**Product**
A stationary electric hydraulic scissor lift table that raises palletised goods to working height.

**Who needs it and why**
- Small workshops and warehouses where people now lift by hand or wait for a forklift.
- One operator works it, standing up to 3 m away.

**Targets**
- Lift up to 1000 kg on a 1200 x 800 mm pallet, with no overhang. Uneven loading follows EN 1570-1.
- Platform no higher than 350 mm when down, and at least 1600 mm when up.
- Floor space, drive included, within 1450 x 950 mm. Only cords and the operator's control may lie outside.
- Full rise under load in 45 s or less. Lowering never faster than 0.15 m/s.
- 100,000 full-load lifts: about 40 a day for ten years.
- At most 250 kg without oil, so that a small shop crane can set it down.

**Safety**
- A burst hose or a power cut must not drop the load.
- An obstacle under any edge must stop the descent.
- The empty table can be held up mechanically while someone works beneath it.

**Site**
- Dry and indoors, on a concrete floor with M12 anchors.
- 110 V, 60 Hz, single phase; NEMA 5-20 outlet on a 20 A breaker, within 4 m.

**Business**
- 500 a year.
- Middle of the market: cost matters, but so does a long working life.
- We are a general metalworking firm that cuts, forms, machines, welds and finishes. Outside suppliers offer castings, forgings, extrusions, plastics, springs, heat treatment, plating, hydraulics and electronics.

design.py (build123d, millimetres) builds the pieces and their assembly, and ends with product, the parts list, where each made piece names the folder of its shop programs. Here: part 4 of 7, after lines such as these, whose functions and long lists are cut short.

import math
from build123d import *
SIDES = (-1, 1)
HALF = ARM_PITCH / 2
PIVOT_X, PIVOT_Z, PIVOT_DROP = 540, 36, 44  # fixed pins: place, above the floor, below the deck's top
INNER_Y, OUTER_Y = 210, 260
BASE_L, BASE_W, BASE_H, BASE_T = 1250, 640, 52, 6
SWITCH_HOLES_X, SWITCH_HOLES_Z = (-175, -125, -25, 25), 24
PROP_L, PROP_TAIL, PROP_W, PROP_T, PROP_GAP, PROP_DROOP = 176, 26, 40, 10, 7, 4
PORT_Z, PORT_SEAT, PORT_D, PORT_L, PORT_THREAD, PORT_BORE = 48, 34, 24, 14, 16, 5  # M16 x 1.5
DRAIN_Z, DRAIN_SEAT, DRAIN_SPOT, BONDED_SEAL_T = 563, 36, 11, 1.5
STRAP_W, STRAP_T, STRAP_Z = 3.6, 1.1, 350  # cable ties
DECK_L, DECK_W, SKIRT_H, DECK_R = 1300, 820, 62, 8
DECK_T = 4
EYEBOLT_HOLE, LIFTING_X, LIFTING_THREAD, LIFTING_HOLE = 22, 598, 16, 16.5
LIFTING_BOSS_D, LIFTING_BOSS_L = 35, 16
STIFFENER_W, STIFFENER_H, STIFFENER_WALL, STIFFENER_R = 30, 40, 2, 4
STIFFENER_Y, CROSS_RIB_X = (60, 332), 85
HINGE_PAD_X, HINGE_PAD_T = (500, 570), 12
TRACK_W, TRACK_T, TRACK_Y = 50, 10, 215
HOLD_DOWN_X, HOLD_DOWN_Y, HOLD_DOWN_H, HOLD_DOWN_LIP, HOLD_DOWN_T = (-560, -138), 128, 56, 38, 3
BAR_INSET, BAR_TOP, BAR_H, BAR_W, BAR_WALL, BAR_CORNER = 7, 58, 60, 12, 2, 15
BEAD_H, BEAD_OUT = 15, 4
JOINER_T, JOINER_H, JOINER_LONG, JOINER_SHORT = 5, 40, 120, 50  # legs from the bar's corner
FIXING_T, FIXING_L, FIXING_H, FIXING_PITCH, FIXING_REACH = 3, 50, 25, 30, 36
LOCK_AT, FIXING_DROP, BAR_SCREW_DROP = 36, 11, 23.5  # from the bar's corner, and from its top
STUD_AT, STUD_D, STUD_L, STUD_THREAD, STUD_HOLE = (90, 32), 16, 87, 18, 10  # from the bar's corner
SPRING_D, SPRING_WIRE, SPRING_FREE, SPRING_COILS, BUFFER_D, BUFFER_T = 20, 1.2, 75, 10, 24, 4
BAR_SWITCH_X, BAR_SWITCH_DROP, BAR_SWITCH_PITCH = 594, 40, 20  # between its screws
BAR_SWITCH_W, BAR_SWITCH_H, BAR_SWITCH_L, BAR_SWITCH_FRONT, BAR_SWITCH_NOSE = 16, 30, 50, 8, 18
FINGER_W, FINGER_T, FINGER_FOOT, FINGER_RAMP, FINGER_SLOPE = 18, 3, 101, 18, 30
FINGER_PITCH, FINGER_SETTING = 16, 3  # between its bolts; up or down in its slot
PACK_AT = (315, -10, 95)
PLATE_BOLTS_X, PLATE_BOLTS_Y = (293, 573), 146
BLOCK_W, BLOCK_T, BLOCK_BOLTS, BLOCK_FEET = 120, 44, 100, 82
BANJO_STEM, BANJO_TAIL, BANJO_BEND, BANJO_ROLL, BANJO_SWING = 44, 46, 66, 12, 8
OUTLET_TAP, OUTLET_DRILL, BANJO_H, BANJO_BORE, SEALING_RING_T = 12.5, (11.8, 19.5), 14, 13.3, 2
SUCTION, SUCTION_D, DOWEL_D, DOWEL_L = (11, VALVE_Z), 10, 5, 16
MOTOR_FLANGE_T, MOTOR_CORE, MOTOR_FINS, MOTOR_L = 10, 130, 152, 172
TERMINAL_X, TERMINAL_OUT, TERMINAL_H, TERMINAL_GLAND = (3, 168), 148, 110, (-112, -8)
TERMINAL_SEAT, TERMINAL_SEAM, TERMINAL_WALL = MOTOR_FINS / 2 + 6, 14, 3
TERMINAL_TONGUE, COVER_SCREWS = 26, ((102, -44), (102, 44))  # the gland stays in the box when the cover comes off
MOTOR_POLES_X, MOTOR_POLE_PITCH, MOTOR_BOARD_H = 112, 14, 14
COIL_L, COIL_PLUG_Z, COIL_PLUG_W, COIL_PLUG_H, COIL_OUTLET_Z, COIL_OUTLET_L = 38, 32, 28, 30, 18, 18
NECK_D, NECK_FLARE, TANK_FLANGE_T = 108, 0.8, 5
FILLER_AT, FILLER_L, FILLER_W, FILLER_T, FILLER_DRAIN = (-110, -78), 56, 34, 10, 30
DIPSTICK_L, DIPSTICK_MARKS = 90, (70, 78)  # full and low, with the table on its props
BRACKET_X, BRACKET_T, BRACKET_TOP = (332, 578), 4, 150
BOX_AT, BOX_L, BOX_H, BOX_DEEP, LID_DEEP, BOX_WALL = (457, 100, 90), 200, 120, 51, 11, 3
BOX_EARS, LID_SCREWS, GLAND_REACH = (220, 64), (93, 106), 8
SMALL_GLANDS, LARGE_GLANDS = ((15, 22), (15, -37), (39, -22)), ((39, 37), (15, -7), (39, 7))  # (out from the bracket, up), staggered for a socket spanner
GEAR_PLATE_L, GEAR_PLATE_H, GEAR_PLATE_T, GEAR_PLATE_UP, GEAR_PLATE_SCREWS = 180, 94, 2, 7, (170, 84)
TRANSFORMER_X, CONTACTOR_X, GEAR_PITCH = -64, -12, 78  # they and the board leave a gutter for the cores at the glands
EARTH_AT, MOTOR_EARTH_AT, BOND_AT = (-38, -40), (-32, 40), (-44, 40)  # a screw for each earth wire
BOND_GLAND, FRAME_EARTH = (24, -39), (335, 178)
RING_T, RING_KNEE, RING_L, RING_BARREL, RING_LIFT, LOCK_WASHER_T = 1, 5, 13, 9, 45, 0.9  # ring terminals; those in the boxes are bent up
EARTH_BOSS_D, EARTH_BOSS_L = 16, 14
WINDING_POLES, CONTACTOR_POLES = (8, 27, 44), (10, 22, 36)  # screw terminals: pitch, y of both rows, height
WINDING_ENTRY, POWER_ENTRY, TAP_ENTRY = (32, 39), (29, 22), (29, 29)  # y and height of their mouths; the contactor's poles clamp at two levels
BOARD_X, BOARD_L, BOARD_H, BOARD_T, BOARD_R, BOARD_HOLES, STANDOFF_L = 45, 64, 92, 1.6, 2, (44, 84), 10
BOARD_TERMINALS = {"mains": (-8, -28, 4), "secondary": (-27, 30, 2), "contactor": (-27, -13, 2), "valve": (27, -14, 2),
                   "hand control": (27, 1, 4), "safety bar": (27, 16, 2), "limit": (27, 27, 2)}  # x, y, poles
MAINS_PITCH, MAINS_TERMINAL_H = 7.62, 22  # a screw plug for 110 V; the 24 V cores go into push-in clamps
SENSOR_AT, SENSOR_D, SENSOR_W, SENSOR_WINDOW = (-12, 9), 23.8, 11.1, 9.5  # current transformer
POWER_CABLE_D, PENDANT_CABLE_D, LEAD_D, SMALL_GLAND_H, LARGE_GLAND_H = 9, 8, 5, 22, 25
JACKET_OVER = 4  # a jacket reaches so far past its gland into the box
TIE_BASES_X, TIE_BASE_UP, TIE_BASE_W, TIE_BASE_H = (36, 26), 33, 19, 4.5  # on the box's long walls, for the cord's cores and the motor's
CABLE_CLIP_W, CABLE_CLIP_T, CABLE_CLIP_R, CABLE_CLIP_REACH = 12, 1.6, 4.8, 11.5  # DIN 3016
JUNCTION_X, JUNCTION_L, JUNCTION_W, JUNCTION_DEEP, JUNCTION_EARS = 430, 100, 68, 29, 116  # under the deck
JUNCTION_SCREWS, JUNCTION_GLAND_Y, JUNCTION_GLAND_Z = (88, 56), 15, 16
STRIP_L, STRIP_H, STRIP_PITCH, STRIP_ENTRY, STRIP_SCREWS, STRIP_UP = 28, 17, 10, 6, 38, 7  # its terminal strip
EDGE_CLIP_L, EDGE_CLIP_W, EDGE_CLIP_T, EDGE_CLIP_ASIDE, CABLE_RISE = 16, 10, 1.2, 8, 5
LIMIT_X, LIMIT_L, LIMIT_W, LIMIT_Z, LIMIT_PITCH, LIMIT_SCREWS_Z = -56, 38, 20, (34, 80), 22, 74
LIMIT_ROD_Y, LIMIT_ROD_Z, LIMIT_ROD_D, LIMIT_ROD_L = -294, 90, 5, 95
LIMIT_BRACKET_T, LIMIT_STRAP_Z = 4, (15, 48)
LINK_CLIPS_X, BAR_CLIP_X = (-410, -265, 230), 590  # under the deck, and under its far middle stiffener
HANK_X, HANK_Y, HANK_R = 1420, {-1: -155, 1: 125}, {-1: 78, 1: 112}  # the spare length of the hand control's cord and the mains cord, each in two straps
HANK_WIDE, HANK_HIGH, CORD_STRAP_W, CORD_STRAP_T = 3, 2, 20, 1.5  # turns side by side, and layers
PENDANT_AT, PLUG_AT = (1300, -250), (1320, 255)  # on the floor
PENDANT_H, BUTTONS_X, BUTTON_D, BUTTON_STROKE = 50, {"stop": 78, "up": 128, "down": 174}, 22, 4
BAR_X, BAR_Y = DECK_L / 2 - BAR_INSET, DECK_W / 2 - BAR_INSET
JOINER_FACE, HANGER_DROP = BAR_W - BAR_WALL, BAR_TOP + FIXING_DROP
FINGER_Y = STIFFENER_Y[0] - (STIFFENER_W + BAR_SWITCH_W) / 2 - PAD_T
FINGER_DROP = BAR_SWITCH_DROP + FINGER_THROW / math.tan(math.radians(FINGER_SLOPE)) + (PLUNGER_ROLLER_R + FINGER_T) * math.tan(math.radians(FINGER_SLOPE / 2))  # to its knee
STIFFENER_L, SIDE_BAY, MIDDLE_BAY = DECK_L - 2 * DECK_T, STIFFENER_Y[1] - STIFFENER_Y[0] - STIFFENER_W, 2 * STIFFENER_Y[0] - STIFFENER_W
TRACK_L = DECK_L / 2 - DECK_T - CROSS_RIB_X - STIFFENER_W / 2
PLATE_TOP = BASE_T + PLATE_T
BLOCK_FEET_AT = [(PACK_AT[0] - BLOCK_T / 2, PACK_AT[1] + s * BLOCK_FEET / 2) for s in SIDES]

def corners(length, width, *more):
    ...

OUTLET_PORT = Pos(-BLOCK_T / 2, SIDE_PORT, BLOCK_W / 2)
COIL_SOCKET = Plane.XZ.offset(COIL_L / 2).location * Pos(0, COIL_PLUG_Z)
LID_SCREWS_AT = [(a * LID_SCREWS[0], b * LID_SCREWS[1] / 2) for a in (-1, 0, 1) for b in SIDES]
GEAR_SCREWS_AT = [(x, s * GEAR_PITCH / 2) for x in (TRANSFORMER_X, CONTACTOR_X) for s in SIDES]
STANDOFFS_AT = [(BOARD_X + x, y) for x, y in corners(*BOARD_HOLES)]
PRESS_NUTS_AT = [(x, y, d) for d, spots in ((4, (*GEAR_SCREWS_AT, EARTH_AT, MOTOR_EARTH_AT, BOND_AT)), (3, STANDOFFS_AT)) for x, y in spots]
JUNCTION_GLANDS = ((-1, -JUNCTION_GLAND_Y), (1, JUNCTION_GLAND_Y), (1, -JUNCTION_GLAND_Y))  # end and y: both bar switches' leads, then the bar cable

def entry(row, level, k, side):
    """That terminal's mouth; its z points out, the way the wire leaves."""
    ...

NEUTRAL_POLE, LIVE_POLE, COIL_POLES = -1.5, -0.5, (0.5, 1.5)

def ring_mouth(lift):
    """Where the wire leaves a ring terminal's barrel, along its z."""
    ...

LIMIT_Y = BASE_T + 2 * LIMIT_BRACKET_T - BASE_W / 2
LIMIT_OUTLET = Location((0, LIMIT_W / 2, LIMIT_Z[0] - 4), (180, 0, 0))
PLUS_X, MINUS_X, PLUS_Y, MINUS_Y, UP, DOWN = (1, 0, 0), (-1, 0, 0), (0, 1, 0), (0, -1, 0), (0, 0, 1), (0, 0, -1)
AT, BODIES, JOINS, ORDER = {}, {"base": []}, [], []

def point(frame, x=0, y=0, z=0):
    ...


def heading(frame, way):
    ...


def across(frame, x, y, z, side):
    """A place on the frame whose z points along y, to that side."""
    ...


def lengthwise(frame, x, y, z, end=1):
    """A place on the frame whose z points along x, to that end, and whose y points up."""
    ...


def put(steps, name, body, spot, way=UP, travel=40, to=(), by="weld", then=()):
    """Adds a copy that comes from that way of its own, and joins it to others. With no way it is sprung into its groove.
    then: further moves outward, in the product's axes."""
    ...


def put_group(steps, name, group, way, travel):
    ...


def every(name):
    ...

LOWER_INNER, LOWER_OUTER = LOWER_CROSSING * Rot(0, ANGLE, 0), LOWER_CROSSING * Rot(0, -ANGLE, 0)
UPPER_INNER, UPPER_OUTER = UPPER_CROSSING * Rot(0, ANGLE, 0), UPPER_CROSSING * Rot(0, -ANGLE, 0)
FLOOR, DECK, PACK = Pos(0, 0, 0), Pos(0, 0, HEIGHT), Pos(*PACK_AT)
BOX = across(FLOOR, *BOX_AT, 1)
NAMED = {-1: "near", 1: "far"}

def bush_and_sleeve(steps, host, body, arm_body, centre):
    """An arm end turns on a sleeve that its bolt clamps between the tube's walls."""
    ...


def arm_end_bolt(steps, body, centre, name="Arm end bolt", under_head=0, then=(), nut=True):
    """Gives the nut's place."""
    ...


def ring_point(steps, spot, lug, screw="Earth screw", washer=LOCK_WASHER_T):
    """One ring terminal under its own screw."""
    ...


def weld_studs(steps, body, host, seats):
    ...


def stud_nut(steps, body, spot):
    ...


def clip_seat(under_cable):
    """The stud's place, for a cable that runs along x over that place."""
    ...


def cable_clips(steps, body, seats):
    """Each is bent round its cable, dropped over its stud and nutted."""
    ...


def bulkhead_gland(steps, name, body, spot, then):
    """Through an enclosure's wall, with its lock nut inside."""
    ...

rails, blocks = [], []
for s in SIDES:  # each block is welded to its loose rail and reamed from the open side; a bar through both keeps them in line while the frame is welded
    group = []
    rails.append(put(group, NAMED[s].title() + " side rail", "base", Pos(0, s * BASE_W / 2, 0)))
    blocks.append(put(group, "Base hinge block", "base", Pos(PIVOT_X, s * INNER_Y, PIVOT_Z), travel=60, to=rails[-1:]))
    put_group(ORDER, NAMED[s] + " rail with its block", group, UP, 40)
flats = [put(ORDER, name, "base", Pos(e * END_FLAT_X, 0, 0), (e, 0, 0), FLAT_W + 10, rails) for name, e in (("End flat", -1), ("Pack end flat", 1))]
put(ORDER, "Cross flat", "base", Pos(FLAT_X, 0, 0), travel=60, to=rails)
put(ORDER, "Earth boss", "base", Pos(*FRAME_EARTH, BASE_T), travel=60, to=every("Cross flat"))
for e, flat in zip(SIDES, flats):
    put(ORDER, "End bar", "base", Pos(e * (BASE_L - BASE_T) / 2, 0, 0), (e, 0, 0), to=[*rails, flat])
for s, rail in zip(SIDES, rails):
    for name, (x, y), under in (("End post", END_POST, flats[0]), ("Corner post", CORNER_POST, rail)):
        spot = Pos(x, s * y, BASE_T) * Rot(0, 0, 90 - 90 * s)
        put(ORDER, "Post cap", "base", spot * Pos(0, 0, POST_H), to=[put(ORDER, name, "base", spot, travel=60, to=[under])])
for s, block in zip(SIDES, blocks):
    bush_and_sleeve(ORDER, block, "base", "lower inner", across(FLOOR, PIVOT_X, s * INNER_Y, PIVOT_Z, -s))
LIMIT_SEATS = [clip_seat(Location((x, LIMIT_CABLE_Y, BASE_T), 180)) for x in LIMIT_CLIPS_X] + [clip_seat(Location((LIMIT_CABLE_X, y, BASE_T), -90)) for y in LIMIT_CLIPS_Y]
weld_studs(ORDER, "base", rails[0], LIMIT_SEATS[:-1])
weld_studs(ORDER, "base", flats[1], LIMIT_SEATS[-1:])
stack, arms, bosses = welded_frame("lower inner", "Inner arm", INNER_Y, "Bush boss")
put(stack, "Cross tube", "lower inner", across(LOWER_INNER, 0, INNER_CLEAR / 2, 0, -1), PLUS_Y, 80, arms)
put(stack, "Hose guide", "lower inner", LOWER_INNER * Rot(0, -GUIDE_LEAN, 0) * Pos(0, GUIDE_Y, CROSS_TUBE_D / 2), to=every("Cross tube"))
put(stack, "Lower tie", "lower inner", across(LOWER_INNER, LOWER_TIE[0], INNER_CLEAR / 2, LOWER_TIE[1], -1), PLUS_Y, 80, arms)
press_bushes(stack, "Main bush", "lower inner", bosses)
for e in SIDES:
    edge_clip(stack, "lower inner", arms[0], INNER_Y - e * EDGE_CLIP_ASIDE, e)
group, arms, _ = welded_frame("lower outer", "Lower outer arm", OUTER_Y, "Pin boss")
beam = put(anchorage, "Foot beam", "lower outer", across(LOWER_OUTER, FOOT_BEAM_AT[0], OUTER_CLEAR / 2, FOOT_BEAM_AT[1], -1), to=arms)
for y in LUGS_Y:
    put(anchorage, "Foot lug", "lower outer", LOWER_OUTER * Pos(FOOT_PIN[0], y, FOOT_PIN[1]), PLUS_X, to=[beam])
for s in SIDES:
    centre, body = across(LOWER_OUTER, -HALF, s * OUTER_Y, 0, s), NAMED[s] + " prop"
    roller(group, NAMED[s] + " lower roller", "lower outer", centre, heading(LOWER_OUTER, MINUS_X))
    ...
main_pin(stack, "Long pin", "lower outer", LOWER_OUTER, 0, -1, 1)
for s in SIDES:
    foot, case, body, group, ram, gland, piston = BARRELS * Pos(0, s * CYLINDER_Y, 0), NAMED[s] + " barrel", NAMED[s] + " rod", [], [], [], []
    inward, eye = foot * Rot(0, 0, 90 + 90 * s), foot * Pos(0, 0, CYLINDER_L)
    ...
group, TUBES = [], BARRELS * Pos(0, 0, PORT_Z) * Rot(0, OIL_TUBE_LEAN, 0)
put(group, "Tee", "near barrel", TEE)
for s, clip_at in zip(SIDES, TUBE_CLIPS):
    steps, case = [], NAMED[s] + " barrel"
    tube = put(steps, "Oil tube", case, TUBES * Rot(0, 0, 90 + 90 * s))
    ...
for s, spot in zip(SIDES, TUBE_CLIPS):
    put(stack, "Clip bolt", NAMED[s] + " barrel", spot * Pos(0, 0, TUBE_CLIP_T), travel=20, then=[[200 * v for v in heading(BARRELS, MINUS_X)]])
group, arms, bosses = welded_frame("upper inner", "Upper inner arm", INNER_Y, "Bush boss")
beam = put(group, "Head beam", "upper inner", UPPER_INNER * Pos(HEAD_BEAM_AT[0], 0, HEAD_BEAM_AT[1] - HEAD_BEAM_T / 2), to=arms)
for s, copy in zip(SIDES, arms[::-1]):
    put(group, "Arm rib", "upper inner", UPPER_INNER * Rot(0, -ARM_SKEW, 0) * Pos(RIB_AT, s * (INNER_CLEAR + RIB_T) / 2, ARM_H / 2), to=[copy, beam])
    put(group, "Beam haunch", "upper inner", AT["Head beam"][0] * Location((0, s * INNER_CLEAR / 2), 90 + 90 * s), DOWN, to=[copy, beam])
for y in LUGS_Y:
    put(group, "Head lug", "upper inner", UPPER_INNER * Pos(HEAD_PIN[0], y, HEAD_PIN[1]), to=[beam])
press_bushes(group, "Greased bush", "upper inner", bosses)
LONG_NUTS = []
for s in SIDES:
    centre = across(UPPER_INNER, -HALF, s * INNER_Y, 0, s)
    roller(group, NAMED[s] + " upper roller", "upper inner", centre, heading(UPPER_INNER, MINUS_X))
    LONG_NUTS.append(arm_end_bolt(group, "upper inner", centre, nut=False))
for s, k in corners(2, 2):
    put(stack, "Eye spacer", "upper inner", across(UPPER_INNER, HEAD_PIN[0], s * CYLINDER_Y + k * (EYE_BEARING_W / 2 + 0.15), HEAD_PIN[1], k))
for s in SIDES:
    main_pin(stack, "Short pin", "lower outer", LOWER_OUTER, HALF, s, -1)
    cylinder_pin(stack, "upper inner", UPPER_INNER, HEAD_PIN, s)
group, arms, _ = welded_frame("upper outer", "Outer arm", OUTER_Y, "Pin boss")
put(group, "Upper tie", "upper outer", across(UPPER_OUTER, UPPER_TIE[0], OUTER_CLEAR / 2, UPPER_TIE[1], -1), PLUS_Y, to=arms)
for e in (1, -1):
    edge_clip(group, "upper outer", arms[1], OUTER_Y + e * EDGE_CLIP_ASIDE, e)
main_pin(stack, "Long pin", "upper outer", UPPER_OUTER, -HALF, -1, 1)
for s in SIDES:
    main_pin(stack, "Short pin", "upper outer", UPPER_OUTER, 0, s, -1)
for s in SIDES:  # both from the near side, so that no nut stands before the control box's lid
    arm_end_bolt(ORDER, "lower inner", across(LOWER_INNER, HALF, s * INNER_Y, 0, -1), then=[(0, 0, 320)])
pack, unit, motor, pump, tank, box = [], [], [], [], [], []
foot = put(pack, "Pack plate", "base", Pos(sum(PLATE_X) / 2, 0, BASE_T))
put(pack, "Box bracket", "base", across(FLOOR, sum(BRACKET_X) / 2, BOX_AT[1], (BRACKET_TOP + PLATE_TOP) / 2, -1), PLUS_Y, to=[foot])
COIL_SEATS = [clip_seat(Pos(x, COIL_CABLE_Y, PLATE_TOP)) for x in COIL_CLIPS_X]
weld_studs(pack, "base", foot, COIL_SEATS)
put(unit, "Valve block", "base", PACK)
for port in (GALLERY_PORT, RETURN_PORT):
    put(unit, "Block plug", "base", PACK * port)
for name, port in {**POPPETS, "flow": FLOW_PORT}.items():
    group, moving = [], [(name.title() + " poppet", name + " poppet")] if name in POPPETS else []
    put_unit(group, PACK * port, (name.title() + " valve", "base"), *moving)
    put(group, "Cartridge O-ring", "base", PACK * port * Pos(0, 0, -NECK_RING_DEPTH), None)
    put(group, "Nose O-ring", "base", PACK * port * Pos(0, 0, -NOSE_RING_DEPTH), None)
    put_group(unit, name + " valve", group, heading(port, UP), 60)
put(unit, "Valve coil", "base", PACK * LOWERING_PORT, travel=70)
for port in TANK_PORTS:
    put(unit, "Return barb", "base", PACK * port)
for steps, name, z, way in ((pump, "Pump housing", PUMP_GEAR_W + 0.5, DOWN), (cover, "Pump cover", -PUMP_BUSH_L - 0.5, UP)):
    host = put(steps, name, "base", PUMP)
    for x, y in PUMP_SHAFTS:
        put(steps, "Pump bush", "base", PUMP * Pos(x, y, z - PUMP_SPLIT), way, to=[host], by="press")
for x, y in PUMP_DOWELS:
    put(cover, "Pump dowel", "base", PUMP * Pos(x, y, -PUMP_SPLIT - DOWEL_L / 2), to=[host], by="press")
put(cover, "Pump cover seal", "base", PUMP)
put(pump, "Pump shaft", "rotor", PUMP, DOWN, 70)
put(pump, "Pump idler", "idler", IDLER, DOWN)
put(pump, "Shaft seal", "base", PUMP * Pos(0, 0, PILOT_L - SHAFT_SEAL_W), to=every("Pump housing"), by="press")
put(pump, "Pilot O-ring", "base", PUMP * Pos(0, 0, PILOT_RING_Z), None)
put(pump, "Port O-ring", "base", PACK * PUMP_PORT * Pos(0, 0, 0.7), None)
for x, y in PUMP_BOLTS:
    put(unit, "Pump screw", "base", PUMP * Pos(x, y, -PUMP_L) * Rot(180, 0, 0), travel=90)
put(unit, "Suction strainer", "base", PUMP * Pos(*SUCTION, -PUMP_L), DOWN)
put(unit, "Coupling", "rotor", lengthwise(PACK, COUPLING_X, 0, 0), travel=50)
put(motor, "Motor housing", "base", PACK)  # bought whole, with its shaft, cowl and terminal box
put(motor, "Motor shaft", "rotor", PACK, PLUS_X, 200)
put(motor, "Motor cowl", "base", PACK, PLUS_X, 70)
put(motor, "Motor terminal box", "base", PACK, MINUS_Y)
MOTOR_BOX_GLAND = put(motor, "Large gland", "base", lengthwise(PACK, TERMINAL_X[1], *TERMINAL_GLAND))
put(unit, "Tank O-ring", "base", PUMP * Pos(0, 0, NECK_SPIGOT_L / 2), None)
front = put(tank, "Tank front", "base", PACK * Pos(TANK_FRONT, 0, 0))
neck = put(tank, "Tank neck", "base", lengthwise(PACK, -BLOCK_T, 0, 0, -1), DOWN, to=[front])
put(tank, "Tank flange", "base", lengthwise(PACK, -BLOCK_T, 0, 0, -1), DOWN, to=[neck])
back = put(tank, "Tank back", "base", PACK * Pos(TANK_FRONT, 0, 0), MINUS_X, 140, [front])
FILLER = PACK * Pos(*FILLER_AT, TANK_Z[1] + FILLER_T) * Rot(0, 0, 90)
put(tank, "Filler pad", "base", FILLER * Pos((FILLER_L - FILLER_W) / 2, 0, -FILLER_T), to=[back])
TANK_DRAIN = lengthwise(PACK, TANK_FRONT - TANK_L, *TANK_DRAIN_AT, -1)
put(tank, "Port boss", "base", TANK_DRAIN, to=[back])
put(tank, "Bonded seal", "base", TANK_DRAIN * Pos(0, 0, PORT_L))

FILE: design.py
put(tank, "Tank plug", "base", TANK_DRAIN * Pos(0, 0, PORT_L + BONDED_SEAL_T))
put(tank, "Drain elbow", "base", FILLER * Pos(FILLER_DRAIN, 0, 0))
unit += [{"group": "tank", "steps": tank}, {"put": ["@tank"], "path": [[-87, 0, 0], [0, SUCTION[0], -36], [-100, 0, 0]]}]
put(unit, "Breather cap", "base", FILLER, travel=DIPSTICK_L + 15)
for y, z in corners(BLOCK_BOLTS, BLOCK_BOLTS):
    put(unit, "Motor bolt", "base", lengthwise(PACK, MOTOR_FLANGE_T, y, z), travel=21)
    put(unit, "Bolt M6", "base", lengthwise(PACK, -BLOCK_T - TANK_FLANGE_T, y, z, -1), travel=20)
put_group(pack, "pump unit", unit, UP, 160)
for x, y in BLOCK_FEET_AT:
    put(pack, "Block screw", "base", Pos(x, y, BASE_T) * Rot(180, 0, 0))

# Control box
GEAR = BOX * Pos(0, 0, GEAR_PLATE_UP + GEAR_PLATE_T)
put(box, "Control box", "base", BOX)
EARTH_GLAND, LIMIT_GLAND, BAR_GLAND, COIL_GLAND, MAINS_GLAND, PENDANT_GLAND, MOTOR_GLAND = (
    bulkhead_gland(box, name, "base", lengthwise(BOX, end * BOX_L / 2, -up, out, end), [(-end * 18, 4, 0), (0, 60, 0)])
    for name, end, spots in (("Small gland", -1, [BOND_GLAND]), ("Small gland", 1, SMALL_GLANDS), ("Large gland", 1, LARGE_GLANDS)) for out, up in spots)
MAINS_TIE, MOTOR_TIE = (put(box, "Tie base", "base", across(BOX, x, s * (BOX_H / 2 - BOX_WALL), TIE_BASE_UP, -s), travel=15, to=["Control box-1"], by="glue", then=[(0, 60, 0)])
                        for s, x in zip(SIDES, TIE_BASES_X))
group = []
sheet = put(group, "Gear plate", "base", BOX * Pos(0, 0, GEAR_PLATE_UP))
for x, y, d in PRESS_NUTS_AT:
    put(group, f"Press nut M{d}", "base", BOX * Pos(x, y, GEAR_PLATE_UP) * Rot(180, 0, 0), to=[sheet], by="press")
put_group(box, "gear plate", group, PLUS_Y, 60)
for x, y in corners(*GEAR_PLATE_SCREWS):
    put(box, "Gear screw", "base", GEAR * Pos(x, y, 0), travel=60)
for x, y in STANDOFFS_AT:
    put(box, "Board standoff", "base", GEAR * Pos(x, y, 0), travel=60)
for name, x in (("Transformer", TRANSFORMER_X), ("Contactor", CONTACTOR_X)):
    put(box, name, "base", GEAR * Pos(x, 0, 0), travel=60)
group, BOARD = [], GEAR * Pos(BOARD_X, 0, STANDOFF_L)
circuit = put(group, "Control board", "base", BOARD)
put(group, "Current transformer", "base", BOARD * Pos(*SENSOR_AT, BOARD_T), to=[circuit], by="solder")
put(group, "Mains terminal", "base", BOARD * Pos(*BOARD_TERMINALS["mains"][:2], BOARD_T), to=[circuit], by="solder")
put_group(box, "control board", group, PLUS_Y, 60)
for x, y in GEAR_SCREWS_AT:
    put(box, "Gear screw", "base", GEAR * Pos(x, y, 2), travel=60)
for x, y in STANDOFFS_AT:
    put(box, "Board screw", "base", GEAR * Pos(x, y, STANDOFF_L + BOARD_T), travel=60)
put_group(pack, "control box", box, PLUS_Y, 80)
for x, y in corners(*BOX_EARS):  # at the glands' end the screws come through the bracket, so that the wired box lifts out for service
    if x < 0:
        put(pack, "Box screw", "base", BOX * Pos(x, y, BOX_WALL), travel=9, then=[(-25, 0, 0), (0, 70, 0)])
    else:
        put(pack, "Box nut", "base", BOX * Pos(x, y, BOX_WALL), PLUS_X)
        put(pack, "Box bolt", "base", BOX * Pos(x, y, -BRACKET_T) * Rot(180, 0, 0), travel=15, then=[(40, 0, 0)])

# The pack is wired on the bench, with both boxes open. It goes into the base with its two cords, and with the earth bond, the limit switch's lead and the bar cable as tails
group = []
put(group, "Hand control", "base", Location(PENDANT_AT, 180))
BUTTONS = {name + " button": AT["Hand control"][0] * Pos(x, 0, PENDANT_H) for name, x in BUTTONS_X.items()}
for body, spot in BUTTONS.items():
    put(group, "Stop button" if body == "stop button" else "Push button", body, spot)
put_group(pack, "hand control", group, UP, 40)
put(pack, "Mains plug", "base", Location((*PLUG_AT, 18), 180))
HANKS = {s: Pos(HANK_X, HANK_Y[s]) * Rot(0, 0, -90 * s) for s in SIDES}
CORD_STRAPS = {s: [put(pack, "Cord strap", "base", HANKS[s] * Location((k * HANK_R[s], 0), 90)) for k in (1, -1)] for s in SIDES}
MAINS_EARTH, MOTOR_EARTH = (ring_point(pack, GEAR * Location(at, turn), "Core lug") for at, turn in ((EARTH_AT, 180), (MOTOR_EARTH_AT, 20)))
BOND_EARTH = ring_point(pack, GEAR * Location(BOND_AT, 165), "Earth lug")
MOTOR_POLES = [across(FLOOR, MOTOR_POLES_X, -TERMINAL_SEAT - MOTOR_BOARD_H, k * MOTOR_POLE_PITCH, -1) for k in (-1, 0, 1)]
MOTOR_LUGS = [ring_point(pack, PACK * spot, "Core lug", screw) for spot, screw in zip(MOTOR_POLES, ("Terminal screw", "Terminal screw", "Earth screw"))]
COIL_PLUG = AT["Valve coil"][0] * COIL_SOCKET
put(pack, "Coil plug", "base", COIL_PLUG)
put(pack, "Coil plug screw", "base", COIL_PLUG * Pos(0, 0, COIL_PLUG_H))
put(pack, "Motor terminal cover", "base", PACK, MINUS_Y, 60)
for x, z in COVER_SCREWS:
    put(pack, "Cover screw", "base", across(PACK, x, -TERMINAL_OUT, z, -1))
put(pack, "Control box lid", "base", BOX * Pos(0, 0, BOX_DEEP))
for x, y in LID_SCREWS_AT:
    put(pack, "Lid screw", "base", BOX * Pos(x, y, BOX_DEEP + LID_DEEP - BOX_WALL))
COIL_CLIPS = cable_clips(pack, "base", COIL_SEATS)
put_group(ORDER, "power pack", pack, UP, 60)
for x in PLATE_BOLTS_X:
    for s in SIDES:
        put(ORDER, "Plate bolt", "base", Pos(x, s * PLATE_BOLTS_Y, PLATE_TOP), travel=14, then=[(0, s * 28, 0), (0, 0, 190), (400, 0, 0)] if x > PACK_AT[0] else [(0, 0, 190), (400, 0, 0)])
BANJO = PACK * OUTLET_PORT * Rot(0, 0, BANJO_SWING) * Pos(0, 0, SEALING_RING_T)  # it comes on the pressure hose
for name, z in (("Sealing ring", -SEALING_RING_T), ("Outlet banjo", 0), ("Sealing ring", BANJO_H), ("Banjo bolt", BANJO_H + SEALING_RING_T)):
    put(ORDER, name, "base", BANJO * Pos(0, 0, z))
FRAME_BOND = ring_point(ORDER, Location((*FRAME_EARTH, BASE_T + EARTH_BOSS_L), 180), "Frame earth lug", "Frame earth bolt", washer=0)

# Upper limit switch: the near prop's corner bends its rod
LIMIT, group = Pos(LIMIT_X, LIMIT_Y, 0), []
striker = point(AT["Prop"][0], PROP_L, 0, -PROP_W / 2)

reach = (striker[0] - LIMIT_X, striker[2] - LIMIT_ROD_Z)
LIMIT_LEAN = math.degrees(math.atan2(*reach) + math.asin(LIMIT_ROD_D / 2 / math.hypot(*reach)))
put(group, "Limit bracket", "base", LIMIT, PLUS_Y, to=[put(group, "Limit strap", "base", LIMIT * Pos(0, -LIMIT_BRACKET_T, 0))])
switch = []
put(switch, "Limit switch", "base", LIMIT)
put(switch, "Limit switch rod", "limit rod", Pos(LIMIT_X, LIMIT_ROD_Y, LIMIT_ROD_Z) * Rot(0, LIMIT_LEAN, 0))
put_group(group, "switch with its rod", switch, PLUS_Y, 40)
for s in SIDES:
    put(group, "Screw M5", "base", across(LIMIT, s * LIMIT_PITCH / 2, -LIMIT_BRACKET_T, LIMIT_SCREWS_Z, -1))
put_group(ORDER, "limit switch", group, PLUS_X, 120)
for x in SWITCH_HOLES_X[1:3]:
    put(ORDER, "Strap bolt", "base", across(FLOOR, x, LIMIT_Y - LIMIT_BRACKET_T, SWITCH_HOLES_Z, 1), travel=150)
LIMIT_CLIPS = cable_clips(ORDER, "base", LIMIT_SEATS)

# Platform
group, UNDER = [], DECK * Pos(0, 0, -DECK_T)
deck = put(group, "Deck", "platform", DECK)
inner, outer = STIFFENER_Y
beams = [put(group, "Deck stiffener", "platform", lengthwise(UNDER, DECK_T - DECK_L / 2, y, -STIFFENER_H / 2), MINUS_Y, 70, [deck]) for y in (-outer, -inner, inner, outer)]
ribs = [put(group, name, "platform", across(UNDER, e * CROSS_RIB_X, y - STIFFENER_W / 2, -STIFFENER_H / 2, -1), MINUS_Y, 70, [deck, *beams[k:k + 2]])
        for e in SIDES for k, (name, y) in enumerate((("Side cross rib", -inner), ("Middle cross rib", inner), ("Side cross rib", outer)))]
blocks = []
for s, bay in zip(SIDES, (beams[:2], beams[2:])):  # each block is welded to its loose pad and reamed; the jig's pins keep both in line while the pads are welded in
    hinge = []
    pad = put(hinge, "Hinge pad", "platform", UNDER * Pos(sum(HINGE_PAD_X) / 2, s * sum(STIFFENER_Y) / 2, -HINGE_PAD_T), to=[deck, *bay])
    blocks.append(put(hinge, "Deck hinge block", "platform", DECK * Pos(PIVOT_X, s * OUTER_Y, -PIVOT_DROP) * Rot(180, 0, 0), to=[pad]))
    put_group(group, NAMED[s] + " pad with its block", hinge, DOWN, 70)
STUDS = corners(2 * (BAR_X - STUD_AT[0]), 2 * (BAR_Y - STUD_AT[1]))
for x, y in STUDS:
    put(group, "Hanger stud", "platform", UNDER * Pos(x, y, 0), DOWN, 70, [deck])
DECK_ENDS = [DECK * Rot(0, 0, 90 - 90 * e) for e in SIDES]
spot = Plane((BAR_SWITCH_X, -FINGER_Y, -BAR_SWITCH_DROP), x_dir=MINUS_Y, z_dir=MINUS_X)
SWITCHES = [end * spot.location for end in DECK_ENDS]  # plungers outward, and near the middle, so that either long rail trips them
for s, rib in zip(SIDES, ribs[:3:2]):
    track = put(group, "Deck track", "platform", UNDER * Pos(DECK_T + (TRACK_L - DECK_L) / 2, s * TRACK_Y, -TRACK_T), DOWN, 70, [deck])
    spot = lengthwise(UNDER, DECK_T - DECK_L / 2, s * (TRACK_Y + (TRACK_W + STIFFENER_W) / 2), -STIFFENER_H / 2)
    put(group, "Track stiffener", "platform", spot, MINUS_Y, 70, [deck, track, rib])
    put(group, "Hold down rail", "platform", UNDER * Pos(sum(HOLD_DOWN_X) / 2, s * HOLD_DOWN_Y, -HOLD_DOWN_H) * Rot(180, 0, 90 + 90 * s), UP, 70, [deck])
for s, spot, beam in zip(SIDES, SWITCHES, beams[2:0:-1]):
    put(group, "Lifting boss", "platform", UNDER * Pos(s * LIFTING_X, 0, -LIFTING_BOSS_L), DOWN, 70, [deck])
    put(group, "End skirt", "platform", UNDER * Pos(s * (DECK_L - DECK_T) / 2, 0, 0), (s, 0, 0), to=[deck, *beams, *every("Track stiffener") * (s < 0)])
    put(group, "Switch pad", "platform", lengthwise(spot, BAR_SWITCH_W / 2, 0, 0), MINUS_X, 70, [beam])
CEILING = UNDER * Rot(180, 0, 0)
JUNCTION = CEILING * Pos(JUNCTION_X, 0)
JUNCTION_SEATS = [JUNCTION * Pos(s * JUNCTION_EARS / 2, 0) for s in SIDES]
LINK_SEATS, BAR_SEAT = [clip_seat(CEILING * Pos(x, 0)) for x in LINK_CLIPS_X], clip_seat(CEILING * Location((BAR_CLIP_X, -inner, STIFFENER_H), -90))
weld_studs(group, "platform", deck, LINK_SEATS + JUNCTION_SEATS)
weld_studs(group, "platform", beams[2], [BAR_SEAT])
for s, block in zip(SIDES, blocks):
    bush_and_sleeve(group, block, "platform", "upper outer", across(DECK, PIVOT_X, s * OUTER_Y, -PIVOT_DROP, -s))

# The bar's switches are fitted and wired while the platform lies on its back
for rib, spot in zip(every("Middle cross rib"), AT["Middle cross rib"]):
    for s in SIDES:
        put(group, "Grommet", "platform", lengthwise(spot, s * STIFFENER_W / 2, 0, MIDDLE_BAY / 2, s), travel=20)
junction = []
put(junction, "Junction box", "platform", JUNCTION)
*SWITCH_GLANDS, DECK_GLAND = (bulkhead_gland(junction, "Small gland", "platform", lengthwise(JUNCTION, end * JUNCTION_L / 2, y, JUNCTION_GLAND_Z, end), [(-end * 10, 0, 0), (0, 0, -40)])
                              for end, y in JUNCTION_GLANDS)
put(junction, "Terminal strip", "platform", JUNCTION * Pos(0, 0, STRIP_UP))
for s in SIDES:
    put(junction, "Board screw", "platform", JUNCTION * Pos(0, s * STRIP_SCREWS / 2, STRIP_UP + 2))
put_group(group, "junction box", junction, DOWN, 70)
for seat in JUNCTION_SEATS:
    stud_nut(group, "platform", seat * Pos(0, 0, BOX_WALL))
for k, spot in enumerate(SWITCHES, 1):
    switch = []
    put(switch, "Bar switch", "platform", spot)
    put(switch, "Bar switch plunger", f"plunger {k}", spot, DOWN)
    put_group(group, f"bar switch {k}", switch, DOWN, 90)
    for s in SIDES:
        put(group, "Switch screw", "platform", lengthwise(spot, -BAR_SWITCH_W / 2, s * BAR_SWITCH_PITCH / 2, 0, -1))
LINK_CLIPS = cable_clips(group, "platform", LINK_SEATS)
put_group(ORDER, "platform", group, UP, 150)
for spot in LONG_NUTS:  # through the open ends of the hold down rails
    put(ORDER, "Long nut", "upper inner", spot, travel=19, then=[(60, 0, 0), (0, 0, -150)])
for s in SIDES:
    arm_end_bolt(ORDER, "upper outer", across(UPPER_OUTER, HALF, s * OUTER_Y, 0, -s), then=[(0, 0, -200)])

# The bar cable is pulled up both far arms with a draw wire, and ends in the junction box
BAR_CLIP, = cable_clips(ORDER, "platform", [BAR_SEAT])
put(ORDER, "Junction box lid", "platform", JUNCTION * Pos(0, 0, JUNCTION_DEEP))
for x, y in corners(*JUNCTION_SCREWS):
    put(ORDER, "Lid screw", "platform", JUNCTION * Pos(x, y, JUNCTION_DEEP + LID_DEEP - BOX_WALL))


# Safety bar
def bar_corner(e, s, drop):
    return DECK * Location(Plane((e * BAR_X, s * BAR_Y, -BAR_TOP - drop), x_dir=(-e, 0, 0), z_dir=(0, 0, e * s)))


bar, closing = [], []
FINGER_SEATS = [lengthwise(end, BAR_X - BAR_W, -FINGER_Y, -BAR_TOP - BAR_SCREW_DROP, -1) for end in DECK_ENDS]
for e, spot, group in zip(SIDES, FINGER_SEATS, (bar, closing)):
    put(group, "End safety rail", "safety bar", DECK * Pos(e * BAR_X, 0, -BAR_TOP) * Rot(0, 0, 90 * e))
    put(group, "Finger nut", "safety bar", spot * Pos(0, 0, -BAR_WALL - JOINER_T), MINUS_X, BAR_Y + 2 * FINGER_Y)
    for s in SIDES:
        put(group, "Joining plate", "safety bar", bar_corner(e, s, BAR_SCREW_DROP), MINUS_Y, 50)
        put(group, "Corner cap", "safety bar", bar_corner(e, s, BAR_H - BEAD_H / 2), MINUS_Y)
for s in SIDES:
    put(bar, "Long safety rail", "safety bar", DECK * Pos(0, s * BAR_Y, -BAR_TOP) * Rot(0, 0, 90 + 90 * s), (-s, 0, 0), JOINER_LONG)
put_group(bar, "closing rail", closing, PLUS_X, JOINER_LONG)
for e, s in corners(2, 2):
    spot = DECK * Pos(e * (BAR_X - STUD_AT[0]), s * (BAR_Y - JOINER_FACE), -HANGER_DROP) * Rot(0, 0, 90 + 90 * s)
    put(bar, "Fixing plate", "safety bar", spot, PLUS_Y)
    for k in SIDES:
        put(bar, "Screw M5", "safety bar", across(spot, k * FIXING_PITCH / 2, FIXING_T, FIXING_DROP - BAR_SCREW_DROP, 1))
    corner = bar_corner(e, s, BAR_SCREW_DROP)
    for spot in (lengthwise(corner, JOINER_FACE, LOCK_AT, 0), across(corner, LOCK_AT, JOINER_FACE, 0, 1)):
        put(bar, "Rail set screw", "safety bar", spot, travel=12)  # bears on the rail's back, and jacks the plate against its lips
for x, y in STUDS:
    put(ORDER, "Bar spring", "platform", DECK * Pos(x, y, -HANGER_DROP), DOWN, 100)
put_group(ORDER, "safety bar", bar, DOWN, 40)
for x, y in STUDS:
    spot = DECK * Pos(x, y, -HANGER_DROP - FIXING_T) * Rot(180, 0, 0)
    put(ORDER, "Buffer plate", "platform", spot, travel=21)
    put(ORDER, "Hanger nut", "platform", spot * Pos(0, 0, BUFFER_T), travel=17)
for end, spot in zip(DECK_ENDS, FINGER_SEATS):  # each is set in its slot to touch the roller
    put(ORDER, "Switch finger", "safety bar", end * Pos(BAR_X - BAR_W, -FINGER_Y, -FINGER_DROP) * Rot(0, 0, 90), PLUS_X, 20,
        then=[[12 * v for v in heading(end, MINUS_X)], (0, 0, -90)])
    for s in SIDES:
        put(ORDER, "Finger bolt", "safety bar", spot * Pos(0, s * FINGER_PITCH / 2, FINGER_T))
put(ORDER, "Load sign", "platform", lengthwise(DECK, DECK_L / 2, 0, -(DECK_T + SKIRT_H) / 2), to=every("End skirt")[-1:], by="glue")


# ---------------------------------------------------------------- wiring

# Supplies: 110 V 60 Hz 15 A from the plug, behind the building's 20 A breaker; 24 V DC 1 A from the transformer's 18 V tap, rectified on the board.
#   from               to                        nets                      amps   mm2
#   plug               contactor, earth screw    LIVE, NEUTRAL, PE         15.5   2.5
#   contactor          motor                     MOTOR_L, MOTOR_N, PE      15     2.5; MOTOR_L passes through the current transformer
#   contactor          J1                        LIVE, NEUTRAL             0.5    1.5; short taps inside the box, up to the T1A fuse
#   J1                 transformer               FUSED, NEUTRAL            0.5    0.75
#   transformer        J2                        AC1, AC2                  1.8    0.5; up to the T2.5A fuse
#   J3                 hand control              +24V, RUN, UP, DOWN       0.8    0.5
#   J4                 upper limit switch        UP, UP_CLEAR              0.02   0.5
#   J5                 bar switches, in series   IDLE, BAR_LINK, BAR_CLEAR 0.75   0.5
#   J6                 contactor's coil          CONTACTOR, GND            0.13   0.5
#   J7                 lowering valve's coil     VALVE, GND                0.75   0.5
#   gear plate         base                      PE                        -      4
# Only 24 V leaves the power pack. All cores are insulated for 300 V or more, as both voltages share the control box.


def placed(copy):
    name, _, number = copy.rpartition("-")
    return AT[name][int(number) - 1]


def led(frame, *places):
    """Points that the fitter leads a run through."""
    return [point(frame, *p) for p in places]


def terminal(copy, by, spot, **more):
    """Wires leave that place on the copy along its z, in a row along its x."""
    spot = placed(copy) * spot
    return {"on": copy, "by": by, "at": point(spot), "out": heading(spot, UP), "row": heading(spot, PLUS_X), **more}


def ring_end(lug, screw, size=4, lift=RING_LIFT):
    """Crimped on once the cable is through its gland."""
    return {**terminal(lug, f"ring M{size}", ring_mouth(lift)), "on": screw, "drawn": lug, "row": heading(placed(lug), UP), "after": screw, "fitted_in_place": True}


def contactor_end(level, k, side, **more):
    return terminal("Contactor-1", "ferrule", entry(CONTACTOR_POLES, level, k, side), **more)


def winding_end(k, side, **more):
    return terminal("Transformer-1", "ferrule", entry(WINDING_POLES, WINDING_ENTRY, k, side), **more)


def board_end(ref, **more):
    return {"board": "Control board-1", "ref": ref, "out": heading(BOARD, UP), **more}


def mains_pole(k):
    """Of J1, counted from 1."""
    return terminal("Mains terminal-1", "ferrule", Pos((k - (BOARD_TERMINALS["mains"][2] + 1) / 2) * MAINS_PITCH, 0, MAINS_TERMINAL_H), amps=12)


def strip_end(end, *clamps, **more):
    """Two cores in the terminal strip's clamps, which are counted in half poles from its middle."""
    mouths = [(end * STRIP_L / 2, k * STRIP_PITCH / 2, STRIP_ENTRY) for k in clamps]
    middle = lengthwise(FLOOR, end * STRIP_L / 2, sum(clamps) * STRIP_PITCH / 4, STRIP_ENTRY, end)
    return terminal("Terminal strip-1", "spring", middle, pins=dict(zip("12", led(placed("Terminal strip-1"), *mouths))), **more)


def jacket_end(gland, **more):
    return {"on": gland, "by": "strip", "at": point(placed(gland), 0, 0, -GLAND_REACH - JACKET_OVER), "along": heading(placed(gland), DOWN), **more}


def grip(copy, **more):
    """Where a gland or a clip holds its cable."""
    at, way = {"gland": ((0, 0, (SMALL_GLAND_H - GLAND_REACH) / 2), UP), "Cable clip": ((0, CABLE_CLIP_REACH, CABLE_CLIP_R), PLUS_X),
               "Edge clip": ((-STRAP_W / 2, 0, CABLE_RISE), PLUS_X)}["gland" if "gland" in copy else copy.rpartition("-")[0]]
    return {"by": copy, "at": point(placed(copy), *at), "along": heading(placed(copy), way), **more}


def tied(base, d):
    """A cable tie round a bundle so thick."""
    return {"tie": base, "at": point(placed(base), 0, 0, TIE_BASE_H + d / 2), "along": heading(placed(base), PLUS_X)}


def clipped(clips):
    return {f"clip{k}": grip(copy, after=copy) for k, copy in enumerate(clips, 1)}


def cable(kind, d, first, last, cores):
    """cores: (net, colour, amps)"""
    return {"kind": kind, "d": d, "from": first, "to": last, "cores": [[net, str(k), str(k), colour, amps] for k, (net, colour, amps) in enumerate(cores, 1)]}


def tails(jacket, mm2, cores, *ends):
    """A cable's cores, from the end of its jacket to the poles of one terminal, or to a terminal each."""
    return [[net, f"{jacket}.{k}", f"{ends[0]}.{k}" if len(ends) == 1 else f"{ends[k - 1]}.1", f"{mm2} mm2 {colour}", amps] for k, (net, colour, amps) in enumerate(cores, 1)]

def hank(side):
    """The holds in both straps on that side, and the run through them, half a turn at a time: the lower layer is wound inward, the upper one outward."""
    inward = [HANK_R[side] + ((HANK_WIDE - 1) / 2 - k) * POWER_CABLE_D for k in range(HANK_WIDE)]
    passes = [Vector(r, 0, CORD_STRAP_T + (layer + 0.5) * POWER_CABLE_D) for layer in range(HANK_HIGH) for r in inward[::(-1) ** layer] for _ in CORD_STRAPS[side]]

    def round_by(half_turns, at):
        return point(HANKS[side] * Rot(0, 0, 180 * side * half_turns), *at)

    holds = {f"strap{k}": {"by": CORD_STRAPS[side][k % 2], "at": round_by(k, at), "along": list(PLUS_X)} for k, at in enumerate(passes)}
    via = ["strap0"]
    for k, (first, last) in enumerate(zip(passes, passes[1:])):
        middle = (first + last) / 2
        spread = Vector((middle.X - HANK_R[side]) / 2, 0, 2.5 * middle.Z)  # the turns fan out between the straps
        places = [round_by(k + j / 6, first + (last - first) * j / 6 + spread * math.sin(math.pi * j / 6) ** 2) for j in range(1, 6)]
        via += [round(math.pi * (middle.X + spread.X / 2)), *places, f"strap{k + 1}"]
    return holds, via


MAINS_CORES = (("LIVE", "black", 15.5), ("NEUTRAL", "white", 15.5), ("PE", "green", 0))
MOTOR_CORES = (("MOTOR_L", "black", 15), ("MOTOR_N", "white", 15), ("PE", "green", 0))
PENDANT_CORES = (("+24V", "brown", 0.8), ("RUN", "blue", 0.8), ("UP", "black", 0.03), ("DOWN", "grey", 0.02))
COIL_CORES = (("VALVE", "brown", 0.75), ("GND", "blue", 0.75))
LIMIT_CORES = (("UP", "brown", 0.02), ("UP_CLEAR", "blue", 0.02))
BAR_CORES, HINGE_END_CORES, ROLLER_END_CORES = (((first, "brown", 0.75), (last, "blue", 0.75)) for first, last in (("IDLE", "BAR_CLEAR"), ("IDLE", "BAR_LINK"), ("BAR_LINK", "BAR_CLEAR")))
POWER_CABLE, LEAD = "3x2.5 oil-resistant rubber cable", "2x0.5 oil-resistant cable"
IN_GLAND = (SMALL_GLAND_H + GLAND_REACH) / 2 + JACKET_OVER  # from where a gland grips to the jacket's end
ON_BENCH, DECK_ON = every("Box bolt")[-1], every("Arm end nut")[-1]  # the open control box hangs on its bracket; the platform is hinged on
(PENDANT_STRAP, PENDANT_HANK), (MAINS_STRAP, MAINS_HANK) = map(hank, SIDES)

HARNESSES = [
    {"name": "Panel wires", "after": ON_BENCH,
     "ends": {**{f"J1_{k}": mains_pole(k) for k in (1, 2, 3, 4)}, "J2": board_end("J2"), "J6": board_end("J6", after="Mains terminal-1"),
              "L": contactor_end(TAP_ENTRY, LIVE_POLE, -1), "N": contactor_end(TAP_ENTRY, NEUTRAL_POLE, -1),
              "coil": contactor_end(TAP_ENTRY, sum(COIL_POLES) / 2, -1, pitch=CONTACTOR_POLES[0]),
              "110V": winding_end(1, -1), "0V": winding_end(-1, -1), "secondary": winding_end(0.5, 1, pitch=WINDING_POLES[0])},
     "runs": [["J1_1", 70, *led(BOX, (19, -35, 55), (4, -41, 52), (-10, -44, 48), (-16, -42, 41)), "L"],
              ["J1_3", 95, *led(BOX, (34, -35, 55), (18, -43, 52), (0, -45, 52), (-19, -47, 48), (-26, -42, 41)), "N"],
              ["J1_2", 105, *led(BOX, (26, -34, 56), (0, -40, 56), (-30, -43, 54), (-50, -44, 49)), "110V"],
              ["J1_4", 140, *led(BOX, (41, -33, 56), (0, -43, 56), (-30, -46, 54), (-65, -45, 49)), "0V"],
              ["J6", 65, *led(BOX, (17, -18, 43), (14.5, -32, 41), (6, -44, 38)), "coil"],
              ["J2", 110, *led(BOX, (16, 32, 48), (6, 38, 54), (-20, 44, 54), (-52, 48, 50)), "secondary"]],
     "wires": [["LIVE", "L.1", "J1_1.1", "1.5 mm2 black", 0.5], ["NEUTRAL", "N.1", "J1_3.1", "1.5 mm2 white", 0.5],
               ["FUSED", "J1_2.1", "110V.1", "0.75 mm2 black", 0.5], ["NEUTRAL", "J1_4.1", "0V.1", "0.75 mm2 white", 0.5],
               ["AC1", "secondary.1", "J2.1", "0.5 mm2 red", 1.8], ["AC2", "secondary.2", "J2.2", "0.5 mm2 red", 1.8],
               ["CONTACTOR", "J6.1", "coil.2", "0.5 mm2 blue", 0.13], ["GND", "J6.2", "coil.1", "0.5 mm2 blue", 0.13]]},
    {"name": "Mains cord", "after": "Mains plug-1",
     "ends": {"plug": terminal("Mains plug-1", "mould", lengthwise(FLOOR, 0, 0, 0, -1), amps=20),
              "jacket": jacket_end(MAINS_GLAND, on=MAINS_TIE, at=point(placed(MAINS_TIE), -10, 0, TIE_BASE_H + POWER_CABLE_D / 2)),  # it stays on past the board's 24 V wires
              "L": contactor_end(POWER_ENTRY, LIVE_POLE, -1), "N": contactor_end(POWER_ENTRY, NEUTRAL_POLE, -1), "PE": ring_end(*MAINS_EARTH)},
     "holds": {"gland": grip(MAINS_GLAND), "tie": tied(MAINS_TIE, POWER_CABLE_D), **MAINS_STRAP},
     "runs": [["gland", 883, *led(FLOOR, (690, 132, 88), (768, 138, 45), (858, 140, 12), (1012, 94, 8), (1155, 40, 8), (1320, 8, 6)), *MAINS_HANK, 101, "plug"],
              ["gland", 75, "tie", 10, "jacket"],
              ["jacket", 51, *led(BOX, (12, -46, 32), (-8, -44, 31)), "L"],
              ["jacket", 66, *led(BOX, (14, -47, 30), (0, -45, 27), (-18, -45, 29)), "N"],
              ["jacket", 149, *led(BOX, (14, -47, 28), (0, -45, 22), (-25, -50, 17), (-56, -53, 17), (-72, -51, 26), (-64, -43, 33)), "PE"]],  # with a loop, so that it lets go last
     "cables": [cable(POWER_CABLE, POWER_CABLE_D, "plug", "jacket", MAINS_CORES)],
     "wires": tails("jacket", 2.5, MAINS_CORES, "L", "N", "PE")},
    {"name": "Motor cable", "after": ON_BENCH,
     "ends": {"jacket": jacket_end(MOTOR_GLAND), "L": contactor_end(POWER_ENTRY, LIVE_POLE, 1), "N": contactor_end(POWER_ENTRY, NEUTRAL_POLE, 1), "PE": ring_end(*MOTOR_EARTH),
              "motor_jacket": jacket_end(MOTOR_BOX_GLAND), **{name: ring_end(*lug) for name, lug in zip(("U1", "U2", "frame"), MOTOR_LUGS)}},
     "holds": {"gland": grip(MOTOR_GLAND), "tie": tied(MOTOR_TIE, 6.5), "motor_gland": grip(MOTOR_BOX_GLAND)},
     "runs": [["motor_gland", 395, *led(FLOOR, (548, -110, 89), (572, -76, 84), (586, -21, 74), (598, 40, 64), (612, 83, 61), (622, 116, 68), (610, 137, 89)), "gland"],
              ["gland", IN_GLAND, "jacket"], ["motor_gland", IN_GLAND, "motor_jacket"],
              ["jacket", 142, *led(BOX, (72, -5, 44), (58, -2, 42), (48, 3.5, 35), (38.5, 7.5, 32.5), (27.5, 9.5, 32.5),  # through the current transformer
                                   (17, 14, 33), (13.5, 24, 33), (12, 34, 33), (2, 43, 32), (-9, 43, 31)), "L"],
              ["jacket", 100, *led(BOX, (72, -6, 47), (54, 6, 52), (46, 24, 50), (43, 42, 40)), "tie"],
              ["tie", 65, *led(BOX, (10, 47, 35), (0, 45, 37), (-18, 45, 34)), "N"],
              ["tie", 53, *led(BOX, (10, 47, 29), (0, 45, 26), (-11, 47, 26)), "PE"],
              ["motor_jacket", 36, "U1"], ["motor_jacket", 36, "U2"], ["motor_jacket", 46, "frame"]],
     "cables": [cable(POWER_CABLE, POWER_CABLE_D, "jacket", "motor_jacket", MOTOR_CORES)],
     "wires": tails("jacket", 2.5, MOTOR_CORES, "L", "N", "PE") + tails("motor_jacket", 2.5, MOTOR_CORES, "U1", "U2", "frame")},
    {"name": "Earth bond", "after": ON_BENCH,
     "ends": {"box": ring_end(*BOND_EARTH), "base": ring_end(*FRAME_BOND, 6, 0)},
     "holds": {"gland": grip(EARTH_GLAND)},
     "runs": [["box", 56, *led(BOX, (-68, 46, 29), (-80, 41, 26)), "gland", 115, [296, 150, 36], "base"]],
     "wires": [["PE", "box.1", "base.1", "4 mm2 green-yellow"]]},
    {"name": "Hand control cord", "after": "@hand control",
     "ends": {"buttons": terminal("Hand control-1", "lead", lengthwise(FLOOR, 0, 0, PENDANT_H / 2, -1)), "jacket": jacket_end(PENDANT_GLAND), "J3": board_end("J3")},
     "holds": {"gland": grip(PENDANT_GLAND), **PENDANT_STRAP},
     "runs": [["gland", 884, *led(FLOOR, (660, 118, 60), (740, 105, 14), (848, 62, 8), (975, 40, 8), (1118, 3, 8), (1300, -56, 6)), *PENDANT_HANK, 122, "buttons"],
              ["gland", IN_GLAND, "jacket", 49, *led(BOX, (82, 5, 24), (82, 3, 36), (77, 1, 42)), "J3"]],
     "cables": [cable("4x0.5 oil-resistant rubber cable", PENDANT_CABLE_D, "buttons", "jacket", PENDANT_CORES)],
     "wires": tails("jacket", 0.5, PENDANT_CORES, "J3")},
    {"name": "Valve cable", "after": ON_BENCH,
     "ends": {"coil": {**terminal("Coil plug-1", "screw", across(FLOOR, 0, COIL_PLUG_W / 2 + COIL_OUTLET_L, COIL_OUTLET_Z, 1), amps=10, after="Coil plug-1"),
                       "on": "Valve coil-1", "drawn": "Coil plug-1"},
              "jacket": jacket_end(COIL_GLAND), "J7": board_end("J7")},
     "holds": {"gland": grip(COIL_GLAND), **clipped(COIL_CLIPS)},
     "runs": [["coil", 210, *led(FLOOR, (298, 136, 139), (302, 118, 60), (320, 94, 24)), "clip1", 146, "clip2",
               185, *led(FLOOR, (535, 86, 26), (561, 84, 42), (589, 90, 52), (604, 118, 66)), "gland", IN_GLAND, "jacket",
               72, *led(BOX, (80, 18, 48), (80, 0, 55), (75, -12, 46)), "J7"]],
     "cables": [cable(LEAD, LEAD_D, "coil", "jacket", COIL_CORES)],
     "wires": tails("jacket", 0.5, COIL_CORES, "J7")},
    {"name": "Limit switch lead", "after": ON_BENCH,
     "ends": {"switch": terminal("Limit switch-1", "lead", LIMIT_OUTLET, after="@limit switch"), "jacket": jacket_end(LIMIT_GLAND), "J4": board_end("J4")},
     "holds": {"gland": grip(LIMIT_GLAND), **clipped(LIMIT_CLIPS)},
     "runs": [["switch", 309, *led(FLOOR, (-34, -297, 9), (20, -297, 14), (82, -297, 36), (150, -298, 16)), "clip1", 146, "clip2", 146, "clip3",
               142, *led(FLOOR, (545, -286, 12), (592, -240, 12)), "clip4", 131, "clip5",
               255, *led(FLOOR, (600, -36, 22), (586, 12, 48), (586, 49, 62), (597, 87, 78), (599, 109, 99)), "gland", IN_GLAND, "jacket",
               85, *led(BOX, (83, -17, 20), (88, 5, 27), (84, 24, 31), (78, 27, 41)), "J4"]],
     "cables": [cable(LEAD, LEAD_D, "switch", "jacket", LIMIT_CORES)],
     "wires": tails("jacket", 0.5, LIMIT_CORES, "J4")},
    {"name": "Bar cable", "after": ON_BENCH,
     "ends": {"J5": board_end("J5"), "jacket": jacket_end(BAR_GLAND), "deck_jacket": jacket_end(DECK_GLAND, after=DECK_ON), "strip": strip_end(1, -0.5, -1.5, after=DECK_ON)},
     "holds": {"gland": grip(BAR_GLAND), **{f"arm{k}": grip(copy, after=DECK_ON) for k, copy in enumerate(every("Edge clip"), 1)},
               **clipped([BAR_CLIP]), "deck_gland": grip(DECK_GLAND, after=DECK_ON)},
     "runs": [["J5", 55, *led(BOX, (76, 17, 40), (80, 22, 30), (81, 33, 19)), "jacket", IN_GLAND, "gland",
               172, *led(FLOOR, (597, 126, 49), (605, 160, 38), (603, 197, 33), (591, 218, 42)), "arm1",  # a loop behind the base hinge
               1110, *led(LOWER_INNER, (490, INNER_Y + 6, 39), (0, INNER_Y, 29), (-450, INNER_Y - 6, -34)), "arm2",  # the far lower inner arm is its duct
               185, *led(LOWER_INNER, (-600, 208, -35), (-615, 235, -55), (-590, 262, -45)), "arm3",  # a loop from mouth to mouth, outside the stage joint's shear
               1110, *led(UPPER_OUTER, (-440, OUTER_Y + 6, 30), (-60, OUTER_Y, -29), (30, OUTER_Y, -29)), "arm4",  # inside the far upper outer arm
               235, *led(DECK, (598, 235, -42), (608, 190, -34), (598, 120, -46)), "clip1",  # along the deck hinge's axis
               142, *led(DECK, (578, 26, -46), (540, 15, -30)), "deck_gland", IN_GLAND, "deck_jacket", 26, "strip"]],
     "cables": [cable("2x0.5 PUR robot cable", LEAD_D, "jacket", "deck_jacket", BAR_CORES)],
     "wires": tails("jacket", 0.5, BAR_CORES, "J5") + tails("deck_jacket", 0.5, BAR_CORES, "strip")},
